Our customer rents out small machining centres and has about 1,000 built each year. I want us to supply their feed motors: an AC servo motor with holding brake, position encoder and a coupling for the ball screw. There are three axes to a machine and one type for all of them, so 3,000 a year. Hire machines run two shifts for five years, averaging about 1,000 rpm, among coolant and oil and with rough fitters, so make it IP65. One person must be able to lift it: 15 kg at most.

It has to give 1 kW at 3,000 rpm, 5.9 N m at standstill and 29 N m peak, on their 200 V drives (9 A continuous, 44 A peak). With the power off, the brake must hold 5 N m from a vertical slide; the drive does the stopping. The screw's lead is 10 mm and they want steps of 0.001 mm. The shaft end sees 390 N sideways and 490 N pushing towards the motor. The machine has a 110 H7 recess, 5 mm deep, and four M8 holes on a 145 mm circle. There is 340 mm of room behind that face. In front is a tunnel 80 mm across, and the coupling may reach 100 mm into it. The screw's end is 16 mm with a 5 mm key, and its tip stands 65 mm from the face. It can lean 0.5 degrees but is bored in line. The cables end in size 22 MIL-DTL-5015 plugs, 22-23 and 22-14, both on one side. The brake supply is 24 V, the encoder's 5 V.

Aim for 650 euros to build. The maker is a motor works with its own press, winding and machine shops. Its pressure die-casting line is only sound up to 6 mm of wall, and coils go in by hand, with few winders to do it.

The designer's answer:

**5.9 N m out of nine amperes**

The drive sets the first limit: 5.9 N m at 9 A needs 0.66 N m per ampere. That calls for strong magnets. Ferrite, at about 0.4 T against 1.1 T for samarium-cobalt, would give 5.9 × 0.4 / 1.1 = 2.1 N m from the same size. Neodymium costs less than samarium-cobalt but loses more flux as it warms, and this rotor may reach 130 °C. So I take 18 samarium-cobalt arcs, 4 mm thick, in three rows of six. Each row is turned a third of a slot pitch from the last to smooth the torque. At 3,000 rpm a 26.5 g magnet at 35 mm radius pulls outward with 0.0265 × 0.035 × 314² = 91 N, which glue and a glass band hold. The band is 75 mm across in a 76.4 mm bore, so the air gap is 0.7 mm.

For the winding I compare 9 slots with a coil round each tooth and 18 slots with coils spanning three. Both need nine coils, which suits the few winders; a two-layer winding in 18 slots would need eighteen. The tooth coils have a winding factor of 0.866, so at equal turns they give 6.1 N m at 9 A and 29.7 at 44 A, which leaves next to nothing for saturation. I take the 18 slots and pay with end turns that stand 24 mm out of the iron at each end. There is room behind the flange for that.

Each coil has 24 turns of 0.9 mm wire, three in parallel, from which I estimate 0.78 N m per ampere. With 20 turns of 1 mm wire, which fill the slots as far (24 × 0.9² = 19.4), it would be 0.65: 5.85 N m at 9 A and 28.6 at 44 A, both about 1 % short.

The body could be a cast tube with a round core shrunk in. Instead the sheets themselves are the outer wall: 160 of 0.5 mm, welded between two 2 mm steel end plates and dipped in resin. This saves a large casting and its boring, and the rotor's sheet falls out of the stator's bore in the same die. Both choices are made for the 650 euros. The end plates are turned true to the bore after the dip, and their 117 mm spigots centre the brackets. Four M6 tie bolts run through the corner ribs and clamp both brackets to the stack.

The mounting flange is 12 mm thick and the ribs about as much, twice what the pressure line can fill soundly. Milling four housings from solid would waste most of the metal at 3,000 a year. So both brackets, the brake housing and the encoder cover are A356 from gravity dies, with draft on every wall and 1 mm left where they are machined.

**Bearings and the shaft end**

The front bearing, a 6205, takes the thrust; a steel retainer and three screws hold its outer ring. The 6204 behind floats on a wave spring, so the shaft can grow. With 390 N at the very tip, 77.5 mm ahead of the front bearing and with 165.5 mm between bearings, the front one carries 390 × 243 / 165.5 = 573 N. Adding 490 N of thrust gives an equivalent load of about 1,150 N, and a 14 kN bearing lasts some 30,000 hours at 1,000 rpm. Five years of two shifts is about 20,000.

A straight shaft end with a clamped hub frets, and fitters hammer it off. I use a 1:10 taper, 16 mm at its big end, with a Woodruff key and a lock nut: it centres without play and comes free with a puller. The key seat is the weakest section. Counting only the 10 mm round core beside it, 29 N m gives 148 MPa of shear, and the 34 N m that 44 A would give without saturation 173 MPa. With 99 MPa of bending from 390 N at the tip that makes 316 combined, and normalised C45 yields at about 305, so the shaft must be ordered quenched and tempered. A lip seal with its open side outward keeps the machine's oil out.

**A coupling for a short tunnel**

A rubber spider would wind up under reversing loads and soften in oil. A disc pack is stiff in torsion and bends where the screw leans. Two packs would also take sideways offset, but one reaches 88.6 mm from the face, and a second with its bushes and two more 6 mm flanges adds 19.6: 108 mm, too long. The axes are bored in line, so one pack will do. It has four 0.3 mm stainless shims on bolts at 27 mm radius. If only the pulling links work, each carries 29 / (2 × 0.0191) = 760 N over 8.4 × 1.2 mm, or 75 MPa; at 34 N m it would be 88. The flanges are 68 mm across. The outer hub is slit and clamps the screw's end, with a keyway as a backup.

**Brake and encoder behind the rear bearing**

A brake in the front bracket would sit next to the oil seal, and the rotor would have to come out to reach it. Behind the rear bearing it stays dry. Six springs of 83 N press an armature on a friction disc and that on a fixed plate: two faces at a mean radius of 31.2 mm. At a friction of 0.2 they hold 500 × 2 × 0.2 × 0.0312 = 6.2 N m. Five springs would hold 5.2, too close to the load. A 24 V coil pulls the armature back over 0.3 mm; I estimate 800 N when hot, to be tested. The disc slides on a square hub, which is bonded over its key so that no press force reaches the bearings.

Mounting the code disc straight on the motor shaft saves two bearings. But a rotor 60 K hotter than its casing grows 257 × 0.000012 × 60 = 0.19 mm between the front bearing and the disc, and the optical gap is 0.5 mm. So the encoder has its own shaft in a 696 and a 698, driven through an Oldham disc whose slots are 0.05 mm narrower than the tangs, against lash. Tolerances of 0.012 on each of four flanks can take 0.048 of that and 60 K of warming 0.024, so the slots must become narrower still. The disc has 1,250 lines, and interpolation by 20 gives 25,000 counts a turn.

**Leads, assembly and service**

Phase, earth, brake and thermal switch leads are soldered into the 8-pin receptacle outside the housing, and their slack is then coiled round a tube that keeps it off the shaft. The encoder's leads plug onto its board. Both receptacles sit on one side, on flat gaskets.

The front bearing and retainer go into the front bracket, then the rotor is pressed in with the inner ring backed. The magnets pull hard sideways, so the shaft is held between centres while the stator slides over it on rods in the tie bolts' holes. Rear bracket, brake, housing, encoder and cover follow from behind, the coupling last. To reach the brake, cover, encoder and housing come off, and the encoder's zero must then be set again.

**Check against the brief**

- 5.9 N m, 29 N m and 1 kW: to be tested. By calculation the winding gives 0.78 × 9 = 7.0 N m at 9 A and 0.78 × 44 = 34 at 44 A, less what saturation takes; at the peak that may be 15 %, which leaves 29.2 and nothing for warm magnets. A field calculation must settle turns and stack length before release. At 3,000 rpm it generates 0.78 × 314 / √3 = 141 V, which leaves room under the drive's 200. 3.2 N m at 3,000 rpm makes 1 kW; the heating decides whether it lasts.
- Brake, 5 N m: met by calculation, 6.2 at low friction. Applied, it has about 0.8 degrees of lash, which lets the slide drop 0.02 mm. I expect release to fail at a gap of about 0.4 mm, and tolerances allow 0.36 when new, so there is little to wear away: it may stop a moving axis only in an emergency. How many such stops it lasts has to be worked out.
- Steps of 0.001 mm: missed until the encoder has its interpolator. The disc's 1,250 lines alone give 5,000 counts a turn, or 0.002 mm; interpolated by 20 they give 0.0004.
- 390 N sideways and five years: met by calculation for the bearings; the shaft's fatigue at the key seat, the seal and the grease are to be tested.
- 490 N of thrust: met at the front bearing, missed at the coupling. There the shims bow 1 mm until the sleeves' collars meet a flange, so the screw needs a thrust bearing of its own; the customer must still be asked whether it has one.
- Room: met, 305 mm behind, 88.6 mm in front, 68 mm across.
- Recess, bolt circle, screw end and plugs: met, with a 110 h7 pilot 3 mm high, 9 mm holes on 145 mm, a keyed 16 H7 bore and 22-23 and 22-14 receptacles.
- Supplies: the brake's coil is for 24 V; the encoder's 5 V isn't shown until its circuit is drawn.
- Lean of 0.5 degrees: met by calculation, about 55 MPa of bending in the shims on top of 88 of pull, where hard-rolled 301 endures over 300. Sideways offset is not taken up.
- 15 kg: not shown. I estimate 13.6 kg, too near the limit for a guess; the pieces' masses must be added up.
- IP65: to be tested. Only resin and paint seal the sheets' edges, and a hard knock can chip them, so with rough fitters the stack needs a tougher coat or a cover.
- 3,000 a year: the dies and press tools suit it; whether the few winders can place 27,000 coils has to be timed.
- 650 euros: not costed. The sheet-steel body, the shared die, nine coils and cast housings serve it.

Two more weak spots. The slot and phase insulation is PET, so the thermal switch opens at 130 °C although the wire could run hotter. And the encoder's circuit is not in the model yet: the interpolator, the emitter's control and the line drivers have to be worked out before boards are ordered.

design.py (build123d, millimetres) builds the pieces and their assembly, and ends with product, the parts list, where each made piece names the folder of its shop programs. Its other words: bodies: what moves as one, the first standing still; joins: how the copies of a body hold; joints: a tree, each at 0 in the pose drawn; after: joints that move first; stops: copies that meet at the end of a range; springs: their two ends; cables: drawn only; order: each copy with the way it comes from, and how far; show: about six seconds of the product at work; stands: false if it is held, hung or bolted down; mounted: what a wall, door or bench holds; part_of: the larger machine; yearly: how many are made in a year; spec: the ratings, loads, sizes and flows of such a product; drives: what moves each axis; tools: tool points with their payload; tolerances: datums, sizes and fits that matter, by piece. Part 1 of 3:

FILE: design.py
"""AC servo motor, 1 kW at 3000 rpm, with holding brake, optical encoder and a disc coupling on its tapered shaft."""
import math
from functools import cache
from itertools import pairwise

from build123d import *

# Each piece has its z along the motor's axis, pointing to the encoder; the receptacles face its -x. Stations (*_AT) count from the mounting face.

# ---------------------------------------------------------------- the outline that all sections share
HALF, RIB_SIDE, RIB_ROUND, WAIST, SCOOP = 63, 39, 6, 61.5, 8
RIB_LONG, RIB_SHORT = HALF - RIB_ROUND, RIB_SIDE - RIB_ROUND
QUARTERS = (0, 90, 180, 270)
AXIS_HEIGHT = 64
STOCK, FOOT, BLEND = 1, 1.5, 1  # left on cast faces that are machined; radius at the foot of hubs and bosses; and of the outside's ears and boss
SLIP = 0.03  # play of a bearing that floats, and of a bearing or hub that is bonded
CORE_DRAFT, REAR_DRAFT, SHORT_DRAFT = 1.6, 1.3, 5

# ---------------------------------------------------------------- front bracket: servo flange, 4 holes on PCD 145, pilot 110 h7
FLANGE, FLANGE_FLAT, FLANGE_T = 128, 51, 12
MOUNT_PCD, MOUNT_HOLE, MOUNT_CHAMFER = 145, 9, 0.5
PILOT_D, PILOT_BORE, PILOT_H = 110, 99, 3
FRONT_L, FRONT_GROW = 44, (1, -0.5)
FRONT_WALL = 5
SEAL_BOSS_D, SEAL_BOSS_H, SEAL_STEP_D, SEAL_STEP_H = 51, 2, 57, 0.8
SEAL_D, SEAL_W, SEAL_AT, SEAL_LIP_D = 40, 7, -1, 36  # radial shaft seal DIN 3760 25 x 40 x 7, open toward the machine's oil
FRONT_BEARING, FRONT_BEARING_AT = (25, 52, 15, 33.6), 12  # 6205
FRONT_HUB_D, FRONT_RELIEF_D, FRONT_RELIEF_AT = 61, 45, 8.5
FACE_SCREW_R, FACE_SCREW_ANGLES, FACE_BORE_D, FACE_BORE_DEPTH = 33, (60, 180, 300), 12, 6
SEAL_WASHER = (10, 5.7, 1)  # under the face screws' heads
RETAINER_D, RETAINER_BORE, RETAINER_T, RETAINER_PILOT = 76, 45, 5, (FRONT_BEARING[1] - 0.1, 2.5)
RETAINER_AT = FRONT_BEARING_AT + FRONT_BEARING[2]
HUB_FACE = RETAINER_AT + RETAINER_PILOT[1] - 0.3  # short of the retainer, whose pilot clamps the outer ring
ROOM_HALF, ROOM_SIDE, ROOM_WAIST = 59.5, 27, 57.5  # the room for the end turns
WEB_T = 3
TIE_THREAD, DOWEL_D, DOWEL_HOLE, DOWEL_L, DOWEL_DEPTH = 20, 4, 3.98, 12, 7
DOWEL_CLEAR, PIN_CLEAR, SPRING_PIN_WALL = DOWEL_D + 0.1, 5, 0.8

# ---------------------------------------------------------------- stator: 18 slots, 6 poles
STACK_AT, STACK_L, SHEET_T = FRONT_L, 84, 0.5
END_T, END_BORE, REGISTER_D, REGISTER_H, REGISTER_PLAY = 2, 111, 117, 4, 0.03  # the end plates are turned on the finished stator, true to its bore and to STACK_L within 0.05
IRON_AT, IRON_L, IRON_END = STACK_AT + END_T, STACK_L - 2 * END_T, STACK_AT + STACK_L - END_T
SHEETS = round(IRON_L / SHEET_T)  # stacked to height, with a sheet more or less as the coil runs
STATOR_BORE, SLOTS, TOOTH_W = 76.4, 18, 6.4
SLOT_MOUTH, SLOT_TOP, SLOT_BOTTOM, SLOT_ROUND = 2.6, 39.2, 51.5, 2
SLOT_PITCH = 360 / SLOTS
WELD_OFFSET, WELD_FLAT, WELD_R, WELD_DEPTH = 25, 4, 1, 0.6
RESIN_T = 0.25  # the dipped and painted skin that hides the sheets' edges
LINER_T, LINER_OUT, LINER_TOP, SLOT_PLAY = 0.25, 3, SLOT_TOP + 0.3, 0.05
WEDGE_T, WEDGE_ROUND, WEDGE_LAP = 0.5, 1, 3  # a cup, whose legs lap the liner's
COIL_SPAN, TURN_IN, TURN_OUT, TURN_T, TURN_RISE, TURN_NECK, TURN_H, TURN_PAST = 3, 40.5, 55, 4.9, 5, 1.5, 16, 6
TURN_FOOT = LINER_OUT + TURN_RISE
TURN_TOP = IRON_END + TURN_FOOT + TURN_H
SEPARATOR_PAST, CUFF_T, CUFF_H, LACING_W, LACING_T = 3, 0.35, TURN_FOOT + TURN_H + 2, 3, 0.3
THERMOSTAT, THERMOSTAT_ANGLE, THERMOSTAT_R = (7, 16, 4), 290, 48

# ---------------------------------------------------------------- rotor
CORE_D, CORE_BORE, CORE_HOLE, CORE_HOLE_R = 66, 28, 8, 22.5
CORE_WELD_D, CORE_WELD_DEPTH, CORE_WELD_ANGLES = 3, 0.5, (30, 150, 270)
POLES, MAGNET_T, MAGNET_ARC, MAGNET_L, MAGNET_ROWS, GLUE = 6, 4, 50, 26.5, 3, 0.05
SKEW = SLOT_PITCH / MAGNET_ROWS
BAND_D, BALANCE_D, BALANCE_T, BALANCE_EDGE = 75, 74, 4, 0.4

# ---------------------------------------------------------------- rear bracket
REAR_AT, REAR_L, REAR_GROW = STACK_AT + STACK_L, 72, (-0.5, -1.3)
NOTCH_AT, NOTCH_SIDE, NOTCH_R, LOCK_WASHER = 57, 25, 58.3, (6.1, 9.9, 1.6)
REAR_WALL, REAR_HUB_D, REAR_HUB_AT, REAR_BORE, REAR_RELIEF = 5, 56, 48, 25, (40, 1.5)
GUARD_AT, GUARD_BORE = 6, 50.6  # the hub runs on as a tube, which keeps the leads off the shaft and guides the bearing in
NARROW_AT, NARROW_SIDE, NARROW_WAIST = 53, 22.5, 56.5  # the room gives way to the notches
REAR_BEARING, REAR_BEARING_AT, WAVE_H = (20, 47, 14, 28.6), 178, 3  # 6204
REAR_SEAT, SEAT_END = REAR_BEARING[1] + SLIP, REAR_BEARING_AT + REAR_BEARING[2] + WAVE_H - REAR_AT
CREEP_GROOVE_D, CREEP_AT = 50.3, REAR_BEARING_AT + REAR_BEARING[2] / 2  # O-ring 47 x 2 round the floating ring, which keeps it from turning
HOUSING_DOWEL = (RIB_LONG, -25)  # the brake housing goes on one way only
SPIGOT_D, SPIGOT_BORE, SPIGOT_H, SPIGOT_PLAY = 113, 104, 5, 0.04
CORD, GROOVE_D, GROOVE_W, GROOVE_AT = 2, 110, 2.65, 1  # O-ring 110 x 2
EARTH_TURN, EARTH_LUG_T, EARTH_WASHER, EARTH_SPOT = 250, 0.8, (8, 4.3, 0.5), 12
O_RING_LEAD = (0.7, 1.2)
BOSS, BOSS_ROUND, BOSS_DRAFT, BOSS_BORE = 41, 3, 1.5, 34
POWER_Z, POWER_FACE = 43.5, 77.5
EARTH_R, EARTH_ANGLE, EARTH_AT, BRAKE_BOSS, LUG_THREAD = 39, 205, 61, 9, 12
LEAD_R, LEAD_ANGLE, LEAD_HOLE = 32.5, 165, 5.5

# ---------------------------------------------------------------- receptacles: MIL-DTL-5015 shell size 22, thread 1 3/8-18 UNEF
SHELL_HOLES, SHELL_PLATE, SHELL_THREAD, SHELL_PITCH, SHELL_BORE, SHELL_L = 31.8, 2.7, 34.9, 1.4, 30.6, 22.7
SHELL_BACK_D, SHELL_BACK, INSERT_D, INSERT_FACE, PIN_TIP, CUP_END = 32, 8, 29, 7, 19, 13
GASKET_FREE, GASKET_T = 1, 0.8  # as cut and as squeezed
SHELL_WASHER = (5.6, 3.1, 0.7)

# ---------------------------------------------------------------- brake housing
HOUSING_AT, HOUSING_L, HOUSING_GROW = REAR_AT + REAR_L, 54, (-0.8, -1.4)
LUG_T, RELIEF_SIDE, RELIEF_R = 10, 26.5, 60
HOUSING_WALL, ENCODER_PILOT, BASE_BOSS, COVER_THREAD = 4, 40, 5, 9

# ---------------------------------------------------------------- spring-applied brake, 24 V 22 W
BRAKE_D, BRAKE_BORE, BRAKE_L, BRAKE_PILOT_H = 90, 25, 22, 2.5
COIL_IN, COIL_OUT, COIL_DEPTH, BRAKE_LEAD_HOLE = 44, 70, 16, 4.5
SLEEVING = (BRAKE_LEAD_HOLE - 0.1, 3.5, 14)
BRAKE_R, BRAKE_SCREW_ANGLES, BRAKE_SPRING_ANGLES = 40, (0, 120, 240), (30, 90, 150, 210, 270, 330)
BRAKE_GAP, ARMATURE_T, LINING_T, BRAKE_PLATE_T, BRAKE_PLATE_BORE, LINING_D, LINING_BORE = 0.3, 4.6, 5, 4.6, 34, 70, 54
PLATE_STOCK = 5  # armature and brake plate are ground on both faces
SPACER_D, SPACER_BORE, SPACER_L = 8, 5.2, BRAKE_GAP + ARMATURE_T + LINING_T
GAP_BAND = 0.02  # plus or minus, on spacer, armature and friction disc, which set the air gap
SPRING_D, SPRING_WIRE, SPRING_COILS, SPRING_FREE, SPRING_POCKET, SPRING_DEPTH = 7, 1.2, 6.5, 19.3, 7.3, 14
SPRING_L = SPRING_DEPTH + BRAKE_GAP
POLE_AT = HOUSING_AT + BRAKE_L
ARMATURE_AT = POLE_AT + BRAKE_GAP
BRAKE_PLATE_AT = POLE_AT + SPACER_L
SQUARE, SQUARE_D, SQUARE_L, SQUARE_AT, SQUARE_BORE = 25, 32, 12, 223, 15
SQUARE_PLAY, GUIDE_PLAY = 0.12, 0.1  # with the hub keyed and bonded, the applied brake has 0.8 degrees of lash
HUB_FLATS = SQUARE - SQUARE_PLAY
KEY_W, KEY_L, KEY_DEPTH, KEYWAY_TOP = 5, 10, 3, 9.8  # parallel key DIN 6885 A 5 x 5
KEYWAY_W = KEY_W + 0.05  # D10 in the coupling's hubs

# ---------------------------------------------------------------- encoder cover
COVER_AT, COVER_L, COVER_FLANGE, COVER_GROW = HOUSING_AT + HOUSING_L, 51, 9, -1.4
DRUM_R, DRUM_EDGE, COVER_DRAFT = 60.5, 1.5, 3
PAD_FOOT, PAD_TIP, PAD_ROUND, PAD_END = (60.7, 26.5), (55.3, 25), 4, 49  # four flats, which fade into the drum
COVER_WALL = 3
COVER_WASHER, SPARE_HOLE, SPARE_DEPTH = (7, 4.1, 0.9), 4.5, 5  # the four lugs without a screw have a blind hole
SIGNAL_Z, SIGNAL_FACE = 30, 69.5

# ---------------------------------------------------------------- encoder
BASE_D, BASE_T, BASE_NOSE, BASE_HUB_D, BASE_HUB_L = 96, 5, 4, 26, 20
BASE_RECESS_D, BASE_LIP_D, BASE_LIP_T, BASE_POCKET = 21, 12, 1.2, (6.5, 2.6)
BASE_SCREW_R, BASE_SCREW_ANGLES, BASE_SLOT = 42.5, (60, 180, 280), 6  # uneven, so that the base goes on one way only
SMALL_BEARING, SMALL_BEARING_AT, PRELOAD_H = (6, 15, 5, 8.9), 257.5, 1.3  # 696, which floats on a wave washer
LARGE_BEARING = (8, 19, 6, 11.5)  # 698
LARGE_BEARING_AT = COVER_AT + BASE_HUB_L - LARGE_BEARING[2]
BEARING_SPACER_D, BEARING_SPACER_BORE, BEARING_SPACER_EDGE, BEARING_SPACER_LEAD = 10, 6.1, 0.8, 0.6  # between the two inner rings
BEARING_SPACER_AT = SMALL_BEARING_AT + SMALL_BEARING[2]
BEARING_SPACER_L = LARGE_BEARING_AT - BEARING_SPACER_AT
TANG_W, TANG_L, TANG_SHORT, TANG_LEAD = 4, 4, 4.5, 0.5  # one end of each tang is cut back and one end of each slot is shut: they mate one way only
OLDHAM_D, OLDHAM_L, OLDHAM_PLAY, OLDHAM_SLIDE, OLDHAM_LEAD = 19, 10, 0.6, 0.5, 0.3
OLDHAM_SLOT = TANG_W - 0.05  # preloaded; a rise of 60 K takes 0.024 of that
FLANK_BAND = 0.012  # plus or minus, on each flank of tangs and slots: the preload strays by about 0.03 at most
OLDHAM_NOSE, OLDHAM_BORE, OLDHAM_SEAT_L = (8.5, 3.3), SMALL_BEARING[0] - 0.02, 6
DISC_D, DISC_T, DISC_BORE, DISC_AT, DISC_HUB_D, DISC_HUB_T, TRACK_R = 52, 1.5, 12, 277, 24, 2, 21
OPTICAL_GAP, RETICLE, SENSOR = 0.5, (4, 4, 0.5), (5, 5, 0.9)  # chrome to chrome, with room for solder, glue and the bearings' preload
RING_BAND, SEAT_BAND = 0.11, 0.03  # plus or minus, on the moulded and the turned faces that set this gap
DETECTOR_AT = DISC_AT + DISC_T + OPTICAL_GAP + RETICLE[2] + SENSOR[2]
RING_AT, RING_D, RING_WALL, POST_R, POST_D, POST_ANGLES = COVER_AT + BASE_T, 64, 2, 33.5, 7, (0, 120, 240)
RING_H = DETECTOR_AT - RING_AT
PEG_D, PEG_H, PEG_HOLE, PEG_POST_D, PEG_ANGLES = 2, 2.5, 2.1, 4, (150, 330)  # two pegs set the sensor over its tracks
EMITTER_D, EMITTER_L, EMITTER_FLANGE, EMITTER_TAB = 4.7, 6, (5.4, 0.4), 1  # JEDEC TO-46
EMITTER_AT, EMITTER_SOCKET, EMITTER_SEAT_D, EMITTER_WAY_D, EMITTER_SLIT = 9, 12, 5.6, 3.8, 2.4
ARCH, ARCH_ANGLE = (3, 4.5), 30  # the emitter's leads pass under the ring's wall
BOARD_D, BOARD_T, BOARD_HOLE, BOARD_GAP, STANDOFF_FLATS = 76, 1.6, 3.2, 10, 5.5
MAIN_BOARD_AT = DETECTOR_AT + BOARD_T + BOARD_GAP
LINK_Y, LINK_PINS, LINK_PITCH, LINK_PIN, LINK_SOCKET_H = -27, 8, 2.54, (0.64, 0.64, 8), 7.1
SOCKET_L, SOCKET_H, SOCKET_PITCH, PLUG_L, PLUG_OUT, PLUG_WALL = 7.6, 4.8, 2, 7, 2.3, 0.7  # JST PH, side entry
SOCKET_X, SIGNAL_WAYS, EMITTER_SOCKET_R, EMITTER_WAYS = -28, 15, 31, 2

# ---------------------------------------------------------------- shaft: end 16, taper 1:10, Woodruff key, M10 x 1.25
SHAFT_END, TAPER_SMALL_AT, TAPER_BIG_AT, TAPER_D, TAPER = -58, -46, -18, 16, 0.1
NOSE_THREAD, NOSE_PITCH, NOSE_RELIEF, NUT_H, NUT_WASHER = 10, 1.25, (8.2, 2.65), 6, (18, 10.5, 1.6)  # two full threads stand past the nut
SWEEP_R, SWEEP_END = 16, -4
COLLAR_BORE, WAIST_D, TAIL_D, PRESS = 32, 25, 18, 0.04
SHRINK = 0.09  # the aluminium balance plates go on at 200 C, and stay tight on the hot rotor
COLLAR_D, BALANCE_BORE = COLLAR_BORE + SHRINK, CORE_BORE + PRESS - SHRINK  # the rear plate shares the core's seat
FRONT_JOURNAL, REAR_JOURNAL = FRONT_BEARING[0] + 0.015, REAR_BEARING[0] + 0.014  # upper limits, within k6
WOODRUFF_SEAT = KEY_W - 0.03  # P9
WOODRUFF_AT, WOODRUFF_D, WOODRUFF_H, WOODRUFF_FLOOR = -33, 16, 6.5, 2.8  # DIN 6888 5 x 6.5
WOODRUFF_TOP = WOODRUFF_FLOOR + WOODRUFF_H + 0.2
FRONT_CLIP, BRAKE_CLIP = (23.9, 1.2, 1.3, 31), (14.3, 1, 1.1, 19)  # DIN 471: groove, thickness, groove width, outside
TANG_AT = SQUARE_AT + SQUARE_L + 3.5
OLDHAM_AT = TANG_AT + OLDHAM_PLAY
OLDHAM_HUB_L = SMALL_BEARING_AT - (OLDHAM_AT + OLDHAM_L + OLDHAM_PLAY)
ENCODER_SHAFT_AT = SMALL_BEARING_AT - OLDHAM_SEAT_L

# ---------------------------------------------------------------- disc coupling
COUPLING_D, COUPLING_T, COUPLING_BOLT_R, COUPLING_TURN = 68, 6, 27, 62
HUB_AT, HUB_D, HUB_L = -22, 32, 33
HUB_POCKET_D, HUB_POCKET = 25, 8.2
SHIMS, SHIM_T, SHIM_BORE, SHIM_EAR, SHIM_EAR_ARC = 4, 0.3, 30, 6, 55
BUSH_D, BUSH_L, BUSH_BORE, SLEEVE_D, SLEEVE_COLLAR, SLEEVE_HOLE, SLEEVE_OUT = 11, 3.2, 6.1, 8.5, 2.2, 10, 2.2
BUSH_SEAT, BUSH_SEAT_DEPTH, BUSH_SPIGOT, BUSH_NOSE = 8, 1.4, 1.2, 1  # H7 in flanges and shims: the bushes centre one hub on the other
BUSH_PILOT = BUSH_SEAT - 0.02
SLEEVE_L = BUSH_L + COUPLING_T + SLEEVE_OUT
PACK_AT = HUB_AT - HUB_L - BUSH_L
CLAMP_AT = PACK_AT - SHIMS * SHIM_T - BUSH_L
CLAMP_D, CLAMP_L, CLAMP_TURN, SLIT_W, CROSS_SLIT, CROSS_SLIT_AT = 39, 26, 162, 4, 1.2, 7
CLAMP_BORE, CLAMP_KEYWAY = 16, 10.3  # H7 for a ball screw's end, with the keyway of DIN 6885
CLAMP_SCREW_R, CLAMP_SCREW_Z, CLAMP_SEAT, CLAMP_POCKET = 13, 17, 6, 11

# ---------------------------------------------------------------- plates on the top
RATING, RATING_AT, APPROVAL, APPROVAL_AT, FOIL_T = (54, 51), (3, 155.5), (36, 11), (5, 189.5), 0.25

# ---------------------------------------------------------------- threads: pitch, clearance hole; heads
PITCH = {3: 0.5, 4: 0.7, 5: 0.8, 6: 1}
CLEAR = {3: 3.4, 4: 4.5, 5: 5.5, 6: 6.6}
SOCKET_HEAD = {5: (8.5, 4), 6: (10, 5)}
PAN_HEAD = {3: (5.6, 2.4), 4: (8, 3.1)}
UP = (Align.CENTER, Align.CENTER, Align.MIN)
DOWN = (Align.CENTER, Align.CENTER, Align.MAX)


def tan(degrees):
    return math.tan(math.radians(degrees))


def polar(r, degrees):
    return r * math.cos(math.radians(degrees)), r * math.sin(math.radians(degrees))


def turned(point, degrees):
    return polar(math.hypot(*point), math.degrees(math.atan2(point[1], point[0])) + degrees)


def around(r, angles):
    return [polar(r, a) for a in angles]


TIE_RIBS = [turned((RIB_LONG, RIB_SHORT), a) for a in QUARTERS]
LUG_RIBS = [turned((RIB_SHORT, RIB_LONG), a) for a in QUARTERS]
SPRING_PIN = LUG_RIBS[0]
MOUNT_HOLES = around(MOUNT_PCD / 2, [45 + a for a in QUARTERS])
FACE_SCREWS = around(FACE_SCREW_R, FACE_SCREW_ANGLES)
BRAKE_SCREWS = around(BRAKE_R, BRAKE_SCREW_ANGLES)
BRAKE_SPRINGS = around(BRAKE_R, BRAKE_SPRING_ANGLES)
BASE_SCREWS = around(BASE_SCREW_R, BASE_SCREW_ANGLES)
POSTS = around(POST_R, POST_ANGLES)
PEGS = around(RING_D / 2, PEG_ANGLES)
EARTH = polar(EARTH_R, EARTH_ANGLE)
SHELL_SCREWS = [turned((SHELL_HOLES / 2, SHELL_HOLES / 2), a) for a in QUARTERS]
POWER_PINS = [*around(9.5, [90 + (k - 1) * 360 / 7 for k in range(7)]), (0, 0)]  # A to H
SIGNAL_PINS = [(0, 0), *around(5.5, range(0, 360, 60)), *around(11, range(15, 360, 30))]
POWER_PLANE = Plane((-POWER_FACE, 0, POWER_Z), x_dir=(0, 0, 1), z_dir=(-1, 0, 0))
SIGNAL_PLANE = Plane((-SIGNAL_FACE, 0, SIGNAL_Z), x_dir=(0, 0, 1), z_dir=(-1, 0, 0))


# ================================================================ sketches and features used by several pieces
def ribbed(half, side, waist, corner, scoop):
    """A cross with rounded arms, on a circle."""
    with BuildSketch(mode=Mode.PRIVATE) as s:
        RectangleRounded(2 * half, 2 * side, corner)
        RectangleRounded(2 * side, 2 * half, corner)
        Circle(waist)
        if scoop:
            fillet([v for v in s.vertices() if abs(math.hypot(v.X, v.Y) - waist) < 0.001], scoop)
    return s.sketch


def outline(grow):
    """The body's section, so much larger than the stator's."""
    return ribbed(HALF + grow, RIB_SIDE + grow, WAIST + grow, RIB_ROUND + grow, SCOOP - grow)


def room(grow, side=ROOM_SIDE, waist=ROOM_WAIST):
    """The section of the room in a bracket."""
    return ribbed(ROOM_HALF + grow, side + grow, waist + grow, 4 + grow, 3 - grow)


def narrow_room(grow):
    return room(grow - 0.3, NARROW_SIDE, NARROW_WAIST)


def flange_outline(grow):
    half, flat = FLANGE / 2 + grow, FLANGE_FLAT + grow * tan(22.5)
    with BuildSketch(mode=Mode.PRIVATE) as s:
        Polygon(*[turned(p, a) for a in QUARTERS for p in ((half, flat), (flat, half))], align=None)
        fillet(s.vertices(), 2 + grow)
    return s.sketch


def boss_outline(grow):
    with BuildSketch(mode=Mode.PRIVATE) as s:
        RectangleRounded(BOSS + 2 * grow, BOSS + 2 * grow, BOSS_ROUND + grow)
    return s.sketch


def rib_cut(side, radius, grow):
    """What takes a rib away: all beyond a side wall and a back wall, which runs out in the waist."""
    side, radius = side - grow, radius - grow
    corner = ((radius - side * math.sin(math.radians(30))) / math.cos(math.radians(30)), side)
    with BuildSketch(mode=Mode.PRIVATE) as s:
        Polygon(corner, (HALF + 10, side), (HALF + 10, HALF + 10), polar(radius / math.cos(math.radians(15)), 45), align=None)
        fillet(s.vertices().sort_by_distance((*corner, 0))[0], 2 + grow)
    return s.sketch


def drafted(shape, low, high, grow_low, grow_high, plane=Plane.XY):
    """A straight-sided solid between two sizes of one section."""
    return Solid.make_loft([(plane.offset(z) * shape(g)).wire() for z, g in ((low, grow_low), (high, grow_high))], ruled=True)


def core(floor, mouth, draft, shape=room):
    """The room in a bracket, with its floor rounded."""
    solid = drafted(shape, floor, mouth, -abs(mouth - floor) * tan(draft), 0)
    return solid.fillet(FOOT, [e for e in solid.edges() if all(abs(v.Z - floor) < 0.001 for v in e.vertices())])


def rear_core():
    return core(REAR_L - REAR_WALL, -STOCK, REAR_DRAFT, narrow_room) + drafted(room, NARROW_AT, -STOCK, -(NARROW_AT + STOCK) * tan(REAR_DRAFT), 0)


def grown(grow, length, z):
    """How much larger than the stator a drafted section is at z."""
    return grow[0] + (grow[1] - grow[0]) * z / length


def section(*points, rounds=()):
    """A half section (radius, z) to revolve; rounds: (radius of the fillet, corners)."""
    with BuildSketch(Plane.XZ, mode=Mode.PRIVATE) as s:
        Polygon(*points, align=None)
        for radius, corners in rounds:
            fillet([v for v in s.vertices() if any(math.dist((v.X, v.Y), points[k]) < 0.001 for k in corners)], radius)
    return s.sketch


def ring(outer, inner, low, high, out_edge=0, in_edge=0):
    """The half section of a ring, with its edges chamfered."""
    r, q = outer / 2, inner / 2
    points = [(q + in_edge, low), (r - out_edge, low), (r, low + out_edge), (r, high - out_edge), (r - out_edge, high), (q + in_edge, high), (q, high - in_edge), (q, low + in_edge)]
    return section(*[p for k, p in enumerate(points) if p != points[k - 1]])


def post(d, top, bottom, draft=SHORT_DRAFT, foot=0):
    """A cast boss that is d across at its free end; its foot runs out in the floor."""
    wide, under = d / 2 + abs(top - bottom) * tan(draft), bottom + math.copysign(1, bottom - top)
    sunk = bottom + math.copysign(0.05, bottom - top)
    points = [(wide, sunk), (wide + foot + 0.2, sunk), (wide + foot + 0.2, under), (0, under)] if foot else [(wide, bottom), (0, bottom)]
    return Solid.revolve(section((0, top), (d / 2, top), *points, rounds=[(foot, (2,))] if foot else ()).face(), 360, Axis.Z)


def web(inner, outer, floor, high_in, high_out):
    """A cast rib along x, standing on the floor."""
    way = math.copysign(1, high_in - floor)
    ends = [Wire.make_polygon([(x, s * w, z) for s, w, z in ((-1, WEB_T / 2 + abs(h - floor) * tan(3), floor), (1, WEB_T / 2 + abs(h - floor) * tan(3), floor), (1, WEB_T / 2, h), (-1, WEB_T / 2, h))][::int(way)])
            for x, h in ((inner, high_in), (outer, high_out))]
    return Solid.make_loft(ends, ruled=True)


def drill(d, depth, tap=0, thread=0):
    """A drilled hole down from z = 0 with its point; tapped to a depth if a thread is given."""
    mouth = [(tap / 2, 0), (tap / 2, -thread), (d / 2, -thread)] if tap else [(d / 2, 0)]
    return Solid.revolve(section((0, 0), *mouth, (d / 2, -depth), (0, -depth - d / 2 / tan(59))).face(), 360, Axis.Z)


def tapped(d, thread):
    """A blind tapped hole, drilled three pitches deeper than its thread."""
    return drill(d - PITCH[d], thread + 3 * PITCH[d], d, thread)


def spigot_cut(face):
    """What the lathe takes from a rear face: the face, the spigot with its lead-in, and the O-ring's groove."""
    r, top = (SPIGOT_D - SPIGOT_PLAY) / 2, face + SPIGOT_H
    return section((HALF + 30, face), (r, face), (r, face + GROOVE_AT), (GROOVE_D / 2, face + GROOVE_AT), (GROOVE_D / 2, face + GROOVE_AT + GROOVE_W), (r, face + GROOVE_AT + GROOVE_W),
                   (r, top - 0.5), (r - 0.5, top), (0, top), (0, top + 2), (HALF + 30, top + 2))


def socket_cut():
    """What the lathe takes from a front face: the face, and the bore for a spigot with its lead-in."""
    r = SPIGOT_D / 2
    return section((0, -2), (HALF + 30, -2), (HALF + 30, 0), (r + O_RING_LEAD[0], 0), (r, O_RING_LEAD[1]), (r, SPIGOT_H + 0.5), (0, SPIGOT_H + 0.5))


def register_cut(face, way):
    """The bore in a bracket's corners that takes an end plate's spigot, with its lead-in; way: along z into the bracket."""
    r, floor = REGISTER_D / 2, face + way * (REGISTER_H + 0.5)
    return section((0, face), (r + 0.5, face), (r, face + way * 0.5), (r, floor), (0, floor))


def tang_cut():
    """What the mill takes from a shaft's end, up from z = 0: all but a tang along x, which is short toward -x and has a lead-in."""
    with BuildPart(mode=Mode.PRIVATE) as tang, Locations((-TANG_SHORT, 0, 0)):
        Box(OLDHAM_D, TANG_W, TANG_L, align=(Align.MIN, Align.CENTER, Align.MIN))
        chamfer(tang.edges().group_by(Axis.Z)[-1], TANG_LEAD)
    return Solid.make_cylinder(OLDHAM_D / 2 + 1, TANG_L) - tang.part


def cast_spigot(face):
    """The spigot as cast, standing on its face."""
    top, root, sunk = face + SPIGOT_H, SPIGOT_BORE / 2 - SPIGOT_H * tan(SHORT_DRAFT), face - 0.05
    return section((root, sunk), (root - FOOT - 0.2, sunk), (root - FOOT - 0.2, face - 1), (SPIGOT_D / 2 + STOCK + 0.25, face - 1), (SPIGOT_D / 2 + STOCK, top), (SPIGOT_BORE / 2, top), rounds=[(FOOT, (0,))])


# ================================================================ castings
@cache
def front_casting():
    top, floor, hub_top = FRONT_L + STOCK, FRONT_WALL, HUB_FACE + STOCK
    at = lambda z: grown(FRONT_GROW, FRONT_L, z)
    bore, seal = FRONT_BEARING[1] / 2 - STOCK, SEAL_D / 2 - STOCK
    with BuildPart() as p:
        add(drafted(outline, -STOCK, top, at(-STOCK) + 0.05, at(top) + 0.05))
        # the flange is blended into the body, and both share their four flats
        with Locations((0, 0, -STOCK)):
            Cylinder(FLANGE, FLANGE_T + STOCK, align=UP)
        fillet(p.edges(Select.NEW).group_by(Axis.Z)[-1], BLEND)
        add(drafted(flange_outline, -STOCK, top, at(-STOCK) - at(0), at(top) - at(0)), mode=Mode.INTERSECT)
        add(core(floor, top, CORE_DRAFT), mode=Mode.SUBTRACT)
        # bearing hub with the bosses of the retainer's screws, and ribs
        add(post(FRONT_HUB_D, hub_top, floor, 2.5, FOOT))
        with Locations(*FACE_SCREWS):
            add(post(10, hub_top, floor, 3))
            add(post(FACE_BORE_D + 4, FACE_BORE_DEPTH + 3, floor, foot=FOOT))
        with PolarLocations(0, 6, 30):
            add(web(FRONT_HUB_D / 2 - 1, ROOM_HALF, floor, 19, 12))
        # pilot ring, recessed face and seal boss
        revolve(section((0, -STOCK), (PILOT_D / 2 + STOCK + 0.3, -STOCK), (PILOT_D / 2 + STOCK, -PILOT_H - STOCK), (0, -PILOT_H - STOCK)), Axis.Z)
        revolve(section((0, -PILOT_H - 2), (PILOT_BORE / 2 + 0.2, -PILOT_H - 2), (PILOT_BORE / 2 - 0.4, 0), (SEAL_STEP_D / 2 + 0.2, 0), (SEAL_STEP_D / 2, -SEAL_STEP_H),
                        (SEAL_BOSS_D / 2 + 0.3, -SEAL_STEP_H), (SEAL_BOSS_D / 2, -SEAL_BOSS_H), (0, -SEAL_BOSS_H), rounds=[(0.8, (2,)), (0.5, (5, 6))]), Axis.Z, mode=Mode.SUBTRACT)
        # cored bores, from both sides up to a thin web
        revolve(section((0, -SEAL_BOSS_H), (seal, -SEAL_BOSS_H), (seal - 0.5, SEAL_AT + SEAL_W - STOCK), (0, SEAL_AT + SEAL_W - STOCK)), Axis.Z, mode=Mode.SUBTRACT)
        revolve(section((0, hub_top), (bore, hub_top), (bore - 0.7, FRONT_BEARING_AT + STOCK), (FRONT_RELIEF_D / 2, FRONT_BEARING_AT + STOCK), (FRONT_RELIEF_D / 2 - 0.4, FRONT_RELIEF_AT), (0, FRONT_RELIEF_AT),
                        rounds=[(FOOT, (4,))]), Axis.Z, mode=Mode.SUBTRACT)
    return p.part


@cache
def make_front_bracket():
    seat, shoulder = FRONT_BEARING[1] / 2, SEAL_AT + SEAL_W
    with BuildPart() as p:
        add(front_casting())
        # mounting face and pilot
        revolve(section((PILOT_BORE / 2 - 1, -PILOT_H), (PILOT_D / 2 - 0.5, -PILOT_H), (PILOT_D / 2, 0.5 - PILOT_H), (PILOT_D / 2, 0), (FLANGE, 0), (FLANGE, -5), (PILOT_BORE / 2 - 1, -5)), Axis.Z, mode=Mode.SUBTRACT)
        # seal seat, bearing seat, hub face and the face for the stator
        revolve(section((0, -SEAL_BOSS_H), (SEAL_D / 2 + 0.8, -SEAL_BOSS_H), (SEAL_D / 2, 0.8 - SEAL_BOSS_H), (SEAL_D / 2, shoulder), (SEAL_LIP_D / 2, shoulder), (SEAL_LIP_D / 2, FRONT_BEARING_AT),
                        (seat, FRONT_BEARING_AT), (seat, HUB_FACE - 0.5), (seat + 0.5, HUB_FACE), (RETAINER_D / 2 + 2, HUB_FACE), (RETAINER_D / 2 + 2, FRONT_L), (FLANGE, FRONT_L), (FLANGE, FRONT_L + 2), (0, FRONT_L + 2)),
                Axis.Z, mode=Mode.SUBTRACT)
        revolve(register_cut(FRONT_L, -1), Axis.Z, mode=Mode.SUBTRACT)
        with Locations(*MOUNT_HOLES):
            Cylinder(MOUNT_HOLE / 2, FLANGE_T, align=UP, mode=Mode.SUBTRACT)
            Cone(MOUNT_HOLE / 2 + MOUNT_CHAMFER, MOUNT_HOLE / 2, MOUNT_CHAMFER, align=UP, mode=Mode.SUBTRACT)
            with Locations((0, 0, FLANGE_T)):
                Cone(MOUNT_HOLE / 2, MOUNT_HOLE / 2 + MOUNT_CHAMFER, MOUNT_CHAMFER, align=DOWN, mode=Mode.SUBTRACT)
        with Locations(*FACE_SCREWS):
            Cylinder(CLEAR[5] / 2, HUB_FACE, align=UP, mode=Mode.SUBTRACT)
            Cylinder(FACE_BORE_D / 2, 2 * FACE_BORE_DEPTH, mode=Mode.SUBTRACT)
        with Locations(*[(x, y, FRONT_L) for x, y in TIE_RIBS]):
            add(tapped(6, TIE_THREAD), mode=Mode.SUBTRACT)
        with Locations((*SPRING_PIN, FRONT_L)):
            add(drill(DOWEL_D, DOWEL_DEPTH), mode=Mode.SUBTRACT)
    return p.part


@cache
def rear_casting():
    top, floor = REAR_L + STOCK, REAR_L - REAR_WALL
    at = lambda z: grown(REAR_GROW, REAR_L, z)
    bore, hub, relief = REAR_BEARING[1] / 2 - STOCK, REAR_HUB_D / 2, REAR_RELIEF[0] / 2
    reach, guard = POWER_FACE - ROOM_HALF - 1, GUARD_BORE / 2
    with BuildPart() as p:
        add(drafted(outline, -STOCK, top, at(-STOCK), at(top)))
        add(drafted(boss_outline, -reach, STOCK, reach * tan(BOSS_DRAFT), -STOCK * tan(BOSS_DRAFT), POWER_PLANE))
        fillet(p.edges(Select.NEW), BLEND)
        add(rear_core(), mode=Mode.SUBTRACT)
        # bearing hub with the shaft's guard, ribs, and bosses for the brake's screws and the earth screw
        add(post(REAR_HUB_D, GUARD_AT, floor, REAR_DRAFT, FOOT))
        with PolarLocations(0, 3):
            add(web(hub - 1, ROOM_HALF, floor, floor - 8, floor - 5))
        with PolarLocations(0, 2, 60, 480):
            add(web(hub - 1, ROOM_HALF, floor, floor - 12, floor - 5))
        with Locations(*BRAKE_SCREWS):
            add(post(10, floor - BRAKE_BOSS, floor, foot=FOOT))
        with Locations(EARTH):
            add(post(9, EARTH_AT - STOCK, floor, foot=FOOT))
        # notches for the tie bolts' heads
        with PolarLocations(0, 4):
            add(drafted(lambda g: rib_cut(NOTCH_SIDE, NOTCH_R, g), NOTCH_AT, top, -0.4, 0), mode=Mode.SUBTRACT)
        # spigot for the brake housing, and the ring that centres the brake
        revolve(cast_spigot(top), Axis.Z)
        revolve(section((BRAKE_D / 2 - STOCK - 0.3, top), (BRAKE_D / 2 + 3.3, top), (BRAKE_D / 2 + 3, REAR_L + BRAKE_PILOT_H), (BRAKE_D / 2 - STOCK, REAR_L + BRAKE_PILOT_H)), Axis.Z)
        # cored bores
        revolve(section((0, GUARD_AT), (guard, GUARD_AT), (guard - (REAR_HUB_AT - GUARD_AT) * tan(REAR_DRAFT), REAR_HUB_AT), (bore, REAR_HUB_AT), (bore - 0.7, SEAT_END - STOCK), (relief, SEAT_END - STOCK),
                        (relief - 0.3, SEAT_END + REAR_RELIEF[1]), (0, SEAT_END + REAR_RELIEF[1]), rounds=[(FOOT, (6,))]), Axis.Z, mode=Mode.SUBTRACT)
        with Locations(POWER_PLANE):
            add(post(BOSS_BORE - 2, -(POWER_FACE - ROOM_WAIST + 6), STOCK, 2.2), mode=Mode.SUBTRACT)
    return p.part


@cache
def make_rear_bracket():
    seat = REAR_SEAT / 2
    with BuildPart() as p:
        add(rear_casting())
        # face for the stator, bearing seat and the shaft's passage
        revolve(section((0, -2), (FLANGE, -2), (FLANGE, 0), (seat + 0.5, 0), (seat + 0.5, REAR_HUB_AT), (seat, REAR_HUB_AT + 0.5), (seat, SEAT_END), (REAR_BORE / 2, SEAT_END), (REAR_BORE / 2, REAR_L),
                        (BRAKE_D / 2, REAR_L), (BRAKE_D / 2, REAR_L + BRAKE_PILOT_H - 0.5), (BRAKE_D / 2 + 0.5, REAR_L + BRAKE_PILOT_H), (0, REAR_L + BRAKE_PILOT_H)), Axis.Z, mode=Mode.SUBTRACT)
        revolve(ring(CREEP_GROOVE_D, REAR_BORE, CREEP_AT - REAR_AT - GROOVE_W / 2, CREEP_AT - REAR_AT + GROOVE_W / 2), Axis.Z, mode=Mode.SUBTRACT)
        revolve(register_cut(0, 1), Axis.Z, mode=Mode.SUBTRACT)
        revolve(spigot_cut(REAR_L), Axis.Z, mode=Mode.SUBTRACT)
        with Locations(*TIE_RIBS):
            Cylinder(CLEAR[6] / 2, NOTCH_AT, align=UP, mode=Mode.SUBTRACT)
        with Locations(*[(x, y, REAR_L) for x, y in LUG_RIBS]):
            add(tapped(5, LUG_THREAD), mode=Mode.SUBTRACT)
        with Locations(*[(x, y, REAR_L) for x, y in BRAKE_SCREWS]):
            Cylinder(5 / 2, REAR_WALL + BRAKE_BOSS, align=DOWN, mode=Mode.SUBTRACT)
        with Locations((*polar(LEAD_R, LEAD_ANGLE), REAR_L)):
            Cylinder(LEAD_HOLE / 2, REAR_WALL + FOOT, align=DOWN, mode=Mode.SUBTRACT)
        with Locations(SPRING_PIN):
            add(drill(DOWEL_D, DOWEL_DEPTH), rotation=(180, 0, 0), mode=Mode.SUBTRACT)
        with Locations((*HOUSING_DOWEL, REAR_L)):
            add(drill(DOWEL_HOLE, DOWEL_DEPTH), mode=Mode.SUBTRACT)
        with Locations((*EARTH, EARTH_AT)):  # spot-faced and left bare
            Cylinder(EARTH_SPOT / 2, 2 * STOCK, align=DOWN, mode=Mode.SUBTRACT)
            Cylinder(4 / 2, REAR_L - EARTH_AT, align=UP, mode=Mode.SUBTRACT)
        # seat of the power receptacle
        with Locations(POWER_PLANE):
            Box(BOSS + 4, BOSS + 4, 2, align=UP, mode=Mode.SUBTRACT)
            with Locations(*SHELL_SCREWS):
                add(tapped(3, 8), mode=Mode.SUBTRACT)
    return p.part


@cache
def housing_casting():
    top, floor = HOUSING_L + STOCK, HOUSING_L - HOUSING_WALL
    at = lambda z: grown(HOUSING_GROW, HOUSING_L, z)
    mouth, pilot = SPIGOT_D / 2 - STOCK, ENCODER_PILOT / 2 - STOCK
    with BuildPart() as p:
        add(drafted(outline, -STOCK, top, at(-STOCK), at(top)))
        # four ribs end in short lugs
        relief = mirror(drafted(lambda g: rib_cut(RELIEF_SIDE, RELIEF_R, g), LUG_T, top, 0, 0.6), Plane.XZ, mode=Mode.PRIVATE)
        with PolarLocations(0, 4):
            add(relief, mode=Mode.SUBTRACT)
        revolve(section((0, -STOCK), (mouth, -STOCK), (mouth - floor * tan(CORE_DRAFT), floor), (pilot, floor), (pilot - 0.3, top - 3), (0, top - 3), rounds=[(2, (2,))]),
                Axis.Z, mode=Mode.SUBTRACT)
        with Locations(*BASE_SCREWS):
            add(post(9, floor - BASE_BOSS, floor, foot=FOOT))
        revolve(cast_spigot(top), Axis.Z)
    return p.part


@cache
def make_brake_housing():
    r = ENCODER_PILOT / 2
    with BuildPart() as p:
        add(housing_casting())
        revolve(socket_cut(), Axis.Z, mode=Mode.SUBTRACT)
        revolve(spigot_cut(HOUSING_L), Axis.Z, mode=Mode.SUBTRACT)
        # seat of the encoder
        revolve(section((0, LUG_T), (r, LUG_T), (r, HOUSING_L - 0.5), (r + 0.5, HOUSING_L), (BASE_D / 2 + 2, HOUSING_L), (BASE_D / 2 + 2, HOUSING_L + 2), (0, HOUSING_L + 2)), Axis.Z, mode=Mode.SUBTRACT)
        with Locations(*LUG_RIBS):
            Cylinder(CLEAR[5] / 2, LUG_T, align=UP, mode=Mode.SUBTRACT)
        with Locations(HOUSING_DOWEL):
            add(drill(DOWEL_CLEAR, DOWEL_DEPTH), rotation=(180, 0, 0), mode=Mode.SUBTRACT)
        with Locations(*[(x, y, HOUSING_L) for x, y in TIE_RIBS]):
            add(tapped(4, COVER_THREAD), mode=Mode.SUBTRACT)
        with Locations(*[(x, y, HOUSING_L) for x, y in BASE_SCREWS]):
            Cylinder(4 / 2, HOUSING_WALL + BASE_BOSS, align=DOWN, mode=Mode.SUBTRACT)
    return p.part


def pad_outline(size):
    with BuildSketch(mode=Mode.PRIVATE) as s:
        RectangleRounded(2 * size[0], 2 * size[1], PAD_ROUND)
    return s.sketch


def cover_room():
    """The half section of the room in the cover."""
    mouth, floor = SPIGOT_D / 2 - STOCK, COVER_L - COVER_WALL
    return section((0, -STOCK), (mouth, -STOCK), (mouth - floor * tan(CORE_DRAFT), floor), (0, floor), rounds=[(FOOT, (2,))])


@cache
def cover_casting():
    lean, reach = tan(COVER_DRAFT), SIGNAL_FACE - 51
    with BuildPart() as p:
        add(drafted(outline, -STOCK, COVER_FLANGE, COVER_GROW, COVER_GROW - 0.3))
        revolve(section((0, -STOCK), (DRUM_R, -STOCK), (DRUM_R - COVER_L * lean, COVER_L), (0, COVER_L), rounds=[(DRUM_EDGE, (2,))]), Axis.Z)
        with PolarLocations(0, 2, 0, 180):
            add(drafted(pad_outline, COVER_FLANGE, PAD_END, PAD_FOOT, PAD_TIP))
        add(drafted(boss_outline, -reach, STOCK, reach * tan(BOSS_DRAFT), -STOCK * tan(BOSS_DRAFT), SIGNAL_PLANE))
        revolve(cover_room(), Axis.Z, mode=Mode.SUBTRACT)
        with Locations(SIGNAL_PLANE):
            add(post(BOSS_BORE - 1.6, -reach, STOCK, 3), mode=Mode.SUBTRACT)
    return p.part


@cache
def make_encoder_cover():
    with BuildPart() as p:
        add(cover_casting())
        revolve(socket_cut(), Axis.Z, mode=Mode.SUBTRACT)
        with Locations(*TIE_RIBS):
            Cylinder(CLEAR[4] / 2, COVER_FLANGE, align=UP, mode=Mode.SUBTRACT)
        with Locations(*LUG_RIBS):
            add(drill(SPARE_HOLE, SPARE_DEPTH), rotation=(180, 0, 0), mode=Mode.SUBTRACT)
        with Locations(SIGNAL_PLANE):
            Box(BOSS + 4, BOSS + 4, 2, align=UP, mode=Mode.SUBTRACT)
            with Locations(*SHELL_SCREWS):
                add(tapped(3, 8), mode=Mode.SUBTRACT)
    return p.part


# ================================================================ stator
def slot_half(u, inset=0):
    """Half the width of a slot at the distance u from the axis: the teeth are parallel."""
    return u * tan(SLOT_PITCH / 2) - (TOOTH_W / 2 + inset) / math.cos(math.radians(SLOT_PITCH / 2))


def slot_room(top, inset):
    """The slot's section from top outward, so much inside its walls."""
    bottom = SLOT_BOTTOM - inset
    with BuildSketch(mode=Mode.PRIVATE) as s:
        Polygon((top, -slot_half(top, inset)), (bottom, -slot_half(bottom, inset)), (bottom, slot_half(bottom, inset)), (top, slot_half(top, inset)), align=None)
        fillet(s.vertices().group_by(Axis.X)[-1], SLOT_ROUND - inset)
    return s.sketch


WELDS = [(turned((side * WELD_OFFSET, HALF + WELD_R - WELD_DEPTH), a), a) for a in QUARTERS for side in (-1, 1)]


def stack_outline(inset):
    """The stator's outline, with the grooves in which TIG seams run along the stack."""
    with BuildSketch(mode=Mode.PRIVATE) as s:
        add(outline(-inset))
        with Locations(*[Location(place, a) for place, a in WELDS]):
            SlotCenterToCenter(WELD_FLAT, 2 * (WELD_R + inset), mode=Mode.SUBTRACT)
    return s.sketch


@cache
def make_stator_lamination():
    with BuildPart() as p:
        with BuildSketch():
            add(stack_outline(RESIN_T))
            Circle(STATOR_BORE / 2, mode=Mode.SUBTRACT)
            with PolarLocations(0, SLOTS):
                add(slot_room(SLOT_TOP, 0), mode=Mode.SUBTRACT)
            with PolarLocations(SLOT_TOP, SLOTS):
                Rectangle(4, SLOT_MOUTH, mode=Mode.SUBTRACT)
            with Locations(*TIE_RIBS):
                Circle(CLEAR[6] / 2, mode=Mode.SUBTRACT)
            with Locations(SPRING_PIN):
                Circle(PIN_CLEAR / 2, mode=Mode.SUBTRACT)
        extrude(amount=SHEET_T)
    return p.part


@cache
def make_rear_end_plate():
    """From the face that lies on the sheets."""
    r, top = (REGISTER_D - REGISTER_PLAY) / 2, END_T + REGISTER_H
    with BuildPart() as p:
        extrude(stack_outline(RESIN_T), amount=END_T)
        revolve(section((0, END_T), (r, END_T), (r, top - 0.5), (r - 0.5, top), (0, top)), Axis.Z)
        Cylinder(END_BORE / 2, top, align=UP, mode=Mode.SUBTRACT)
        with Locations(*TIE_RIBS):
            Cylinder(CLEAR[6] / 2, END_T, align=UP, mode=Mode.SUBTRACT)
        with Locations(SPRING_PIN):
            Cylinder(DOWEL_D / 2, END_T, align=UP, mode=Mode.SUBTRACT)
    return p.part


@cache
def make_front_end_plate():
    with BuildPart() as p:
        mirror(make_rear_end_plate(), Plane.XZ)
    return p.part


@cache
def make_resin_skin():
    with BuildPart() as p:
        with BuildSketch():
            add(stack_outline(0))
            add(stack_outline(RESIN_T), mode=Mode.SUBTRACT)
        extrude(amount=STACK_L)
    return p.part


LINED = SLOT_PLAY + LINER_T
WEDGE_END = LINER_TOP + WEDGE_LAP


@cache
def make_slot_liner():
    with BuildPart() as p:
        with BuildSketch():
            add(slot_room(LINER_TOP, SLOT_PLAY))
            add(slot_room(SLOT_TOP, LINED), mode=Mode.SUBTRACT)
        extrude(amount=IRON_L + 2 * LINER_OUT)
    return p.part


def cup(inset):
    """The section that a wedge takes up under the teeth's tips, so much inside its outer face."""
    top, side = SLOT_TOP + SLOT_PLAY + inset, LINED + inset
    with BuildSketch(mode=Mode.PRIVATE) as s:
        Polygon((top, -slot_half(top, side)), (WEDGE_END, -slot_half(WEDGE_END, side)), (WEDGE_END, slot_half(WEDGE_END, side)), (top, slot_half(top, side)), align=None)
        fillet(s.vertices().group_by(Axis.X)[0], WEDGE_ROUND - inset)
    return s.sketch


@cache
def make_slot_wedge():
    with BuildPart() as p:
        with BuildSketch():
            add(cup(0))
            add(cup(WEDGE_T), mode=Mode.SUBTRACT)
        extrude(amount=IRON_L + 2 * LINER_OUT)
    return p.part


COIL_ARC, COIL_STEP = COIL_SPAN * SLOT_PITCH, 2 * SLOT_PITCH


def turn_radius(degrees):
    """The middle of a coil's end turn: it leaves the outside of the basket and ends at its inside."""
    return TURN_OUT - TURN_T / 2 - (TURN_OUT - TURN_IN - TURN_T) * (degrees + TURN_PAST) / (COIL_ARC + 2 * TURN_PAST)


def turn_edge(side, *angles):
    """Points of an end turn's outer (1) or inner (-1) face."""
    return [polar(turn_radius(a) + side * TURN_T / 2, a) for a in angles or (-TURN_PAST, COIL_ARC / 2, COIL_ARC + TURN_PAST)]

@cache
def make_coil():
    """One coil of the basket winding, from its middle plane."""
    low, head = IRON_L / 2 + LINER_OUT, IRON_L / 2 + TURN_FOOT
    top, bottom, inset = SLOT_TOP + 1, SLOT_BOTTOM - 1.2, LINED + WEDGE_T + 0.1
    with BuildPart() as p:
        with BuildSketch(Plane.XY.offset(head)):
            with BuildLine():
                outer = ThreePointArc(*turn_edge(1))
                inner = ThreePointArc(*turn_edge(-1))
                Line(outer @ 0, inner @ 0)
                Line(outer @ 1, inner @ 1)
            make_face()
        extrude(amount=TURN_H)
        chamfer(p.edges().group_by(Axis.Z)[-1], 1.2)
        for a in (0, COIL_ARC):
            foot = [turned((u, s * slot_half(u, inset)), a) for u, s in ((top, -1), (bottom, -1), (bottom, 1), (top, 1))]
            neck = [*turn_edge(-0.9, a - 5), *turn_edge(0.9, a - 5, a + 5), *turn_edge(-0.9, a + 5)]
            add(Solid.make_loft([Wire.make_polygon([(x, y, z) for x, y in corners]) for corners, z in ((foot, low), (neck, head - TURN_NECK), (neck, head))], ruled=True))
            extrude((slot_room(WEDGE_END, LINED) + cup(WEDGE_T)).rotate(Axis.Z, a), amount=low, dir=(0, 0, 1))
        mirror(about=Plane.XY)
    return p.part


# A separator lies on an end turn's outer face, wherever the next phase's coil passes it, and reaches past the copper at both ends.
TURN_FACE = Edge.make_three_point_arc(*turn_edge(1))
SEPARATOR_CENTRE, SEPARATOR_R, SEPARATOR_H = tuple(TURN_FACE.arc_center)[:2], TURN_FACE.radius, TURN_NECK + TURN_H
SEPARATOR_FROM, SEPARATOR_TO = (math.degrees(math.atan2(y - SEPARATOR_CENTRE[1], x - SEPARATOR_CENTRE[0]))
                                for x, y in turn_edge(1, COIL_STEP - TURN_PAST - SEPARATOR_PAST, COIL_ARC + TURN_PAST + SEPARATOR_PAST))


@cache
def make_phase_separator():
    with BuildPart() as p:
        revolve(ring(2 * (SEPARATOR_R + LINER_T), 2 * SEPARATOR_R, 0, SEPARATOR_H), Axis.Z, SEPARATOR_TO - SEPARATOR_FROM)
    return p.part


def make_cuff():
    """Film between the end turns and the earthed end plate and bracket."""
    return make_ring(END_BORE, END_BORE - 2 * CUFF_T, CUFF_H)


@cache
def make_lacing(over=0):
    """A tie round two end turns and their separator, over a tooth; over: the height of what it holds on top of them."""
    inner, outer = turn_radius(COIL_STEP + SLOT_PITCH / 2 + 3) - TURN_T / 2, turn_radius(SLOT_PITCH / 2 - 3) + TURN_T / 2
    with BuildPart() as p:
        with BuildSketch(Plane.XZ), Locations(((inner + outer) / 2, (SEPARATOR_H + over) / 2)):
            RectangleRounded(outer - inner + 2 * LACING_T, SEPARATOR_H + over + 2 * LACING_T, 2 * LACING_T)
            RectangleRounded(outer - inner, SEPARATOR_H + over, LACING_T, mode=Mode.SUBTRACT)
        extrude(amount=LACING_W / 2, both=True)
    return p.part


@cache
def make_thermostat():
    with BuildPart() as p:
        Box(*THERMOSTAT, align=UP)
        fillet(p.edges().filter_by(Axis.Y), 1)
    return p.part


# ================================================================ rotor
def taper_d(z):
    return TAPER_D - (TAPER_BIG_AT - z) * TAPER


SWEEP_AT = SWEEP_END - math.sqrt(SWEEP_R ** 2 - (SWEEP_R - (FRONT_JOURNAL - TAPER_D) / 2) ** 2)
CORE_TO = IRON_END + BALANCE_T
TAIL_AT = REAR_BEARING_AT + REAR_BEARING[2] + 1
KEY_AT = SQUARE_AT + SQUARE_L / 2
SQUARE_SEAT, TANG_D = SQUARE_BORE - SLIP, SQUARE_BORE - 0.1


@cache
def make_shaft():
    nose, relief, front, stack, rear, seat = NOSE_THREAD / 2, NOSE_RELIEF[0] / 2, FRONT_JOURNAL / 2, (CORE_BORE + PRESS) / 2, REAR_JOURNAL / 2, SQUARE_SEAT / 2
    relief_at, end = TAPER_SMALL_AT - NOSE_RELIEF[1], TANG_AT + TANG_L
    with BuildPart() as p:
        with BuildSketch(Plane.XZ):
            with BuildLine():
                Polyline((0, end), (0, SHAFT_END), (nose - 1, SHAFT_END), (nose, SHAFT_END + 1), (nose, relief_at), (relief, relief_at), (relief, TAPER_SMALL_AT),
                         (taper_d(TAPER_SMALL_AT) / 2, TAPER_SMALL_AT), (TAPER_D / 2, TAPER_BIG_AT), (TAPER_D / 2, SWEEP_AT))
                RadiusArc((TAPER_D / 2, SWEEP_AT), (front, SWEEP_END), SWEEP_R)
                Polyline((front, SWEEP_END), (front, RETAINER_AT), (COLLAR_D / 2 - 0.5, RETAINER_AT), (COLLAR_D / 2, RETAINER_AT + 0.5), (COLLAR_D / 2, IRON_AT), (stack, IRON_AT),
                         (stack, CORE_TO), (WAIST_D / 2, CORE_TO + 3), (WAIST_D / 2, REAR_BEARING_AT), (rear, REAR_BEARING_AT), (rear, TAIL_AT), (TAIL_D / 2, TAIL_AT + 2),
                         (TAIL_D / 2, SQUARE_AT), (seat, SQUARE_AT), (seat, SQUARE_AT + SQUARE_L), (TANG_D / 2, SQUARE_AT + SQUARE_L), (TANG_D / 2, end - 0.5), (TANG_D / 2 - 0.5, end), (0, end))
            make_face()
        revolve(axis=Axis.Z)
        # circlip grooves
        revolve(ring(COLLAR_D, FRONT_CLIP[0], FRONT_BEARING_AT - FRONT_CLIP[2], FRONT_BEARING_AT), Axis.Z, mode=Mode.SUBTRACT)
        revolve(ring(COLLAR_D, BRAKE_CLIP[0], SQUARE_AT + SQUARE_L, SQUARE_AT + SQUARE_L + BRAKE_CLIP[2]), Axis.Z, mode=Mode.SUBTRACT)
        # seats of the Woodruff key and of the brake hub's key
        with Locations((0, WOODRUFF_FLOOR + WOODRUFF_D / 2, WOODRUFF_AT)):
            Cylinder(WOODRUFF_D / 2, WOODRUFF_SEAT, rotation=(0, 90, 0), mode=Mode.SUBTRACT)
        with BuildSketch(Plane.YZ.offset(SQUARE_BORE / 2 - KEY_DEPTH)):
            with Locations((0, KEY_AT)):
                SlotOverall(KEY_L, KEY_W, rotation=90)
        extrude(amount=KEY_W, mode=Mode.SUBTRACT)
        # tang for the encoder's Oldham disc
        with Locations((0, 0, TANG_AT)):
            add(tang_cut(), mode=Mode.SUBTRACT)
    return p.part


CORE_HOLES = around(CORE_HOLE_R, range(0, 360, 360 // POLES))
CORE_WELDS = around((CORE_D + CORE_WELD_D) / 2 - CORE_WELD_DEPTH, CORE_WELD_ANGLES)


@cache
def make_rotor_lamination():
    with BuildPart() as p:
        with BuildSketch():
            Circle(CORE_D / 2)
            Circle(CORE_BORE / 2, mode=Mode.SUBTRACT)
            with Locations(*CORE_HOLES):
                Circle(CORE_HOLE / 2, mode=Mode.SUBTRACT)
            with Locations(*CORE_WELDS):
                Circle(CORE_WELD_D / 2, mode=Mode.SUBTRACT)
        extrude(amount=SHEET_T)
    return p.part


@cache
def make_ring(outer, inner, length, out_edge=0, in_edge=0):
    """A plain turned ring, or a bought one."""
    with BuildPart() as p:
        revolve(ring(outer, inner, 0, length, out_edge, in_edge), Axis.Z)
    return p.part


def make_front_balance_plate():
    return make_ring(BALANCE_D, COLLAR_BORE, BALANCE_T, BALANCE_EDGE, BALANCE_EDGE)


def make_balance_plate():
    return make_ring(BALANCE_D, BALANCE_BORE, BALANCE_T, BALANCE_EDGE, BALANCE_EDGE)


@cache
def make_magnet():
    with BuildPart() as p:
        revolve(ring(CORE_D + 2 * MAGNET_T, CORE_D + 2 * GLUE, 0, MAGNET_L), Axis.Z, MAGNET_ARC)
    return p.part


def make_band():
    return make_ring(BAND_D, CORE_D + 2 * MAGNET_T, IRON_L)


@cache
def make_retainer():
    pilot, low, top = RETAINER_PILOT[0] / 2, RETAINER_PILOT[1], RETAINER_PILOT[1] + RETAINER_T
    with BuildPart() as p:
        revolve(section((RETAINER_BORE / 2, 0), (pilot - 0.3, 0), (pilot, 0.3), (pilot, low), (RETAINER_D / 2, low), (RETAINER_D / 2, top), (RETAINER_BORE / 2, top)), Axis.Z)
        with Locations(*FACE_SCREWS):
            Cylinder(5 / 2, top, align=UP, mode=Mode.SUBTRACT)
    return p.part


# ================================================================ brake
BRAKE_SEAT_D, BRAKE_SEAT_L, BRAKE_BODY_D = BRAKE_D - 0.05, BRAKE_PILOT_H + 0.5, BRAKE_D + 1
BRAKE_PLATE_D, ARMATURE_GUIDE = BRAKE_D + 4, SPACER_D + GUIDE_PLAY
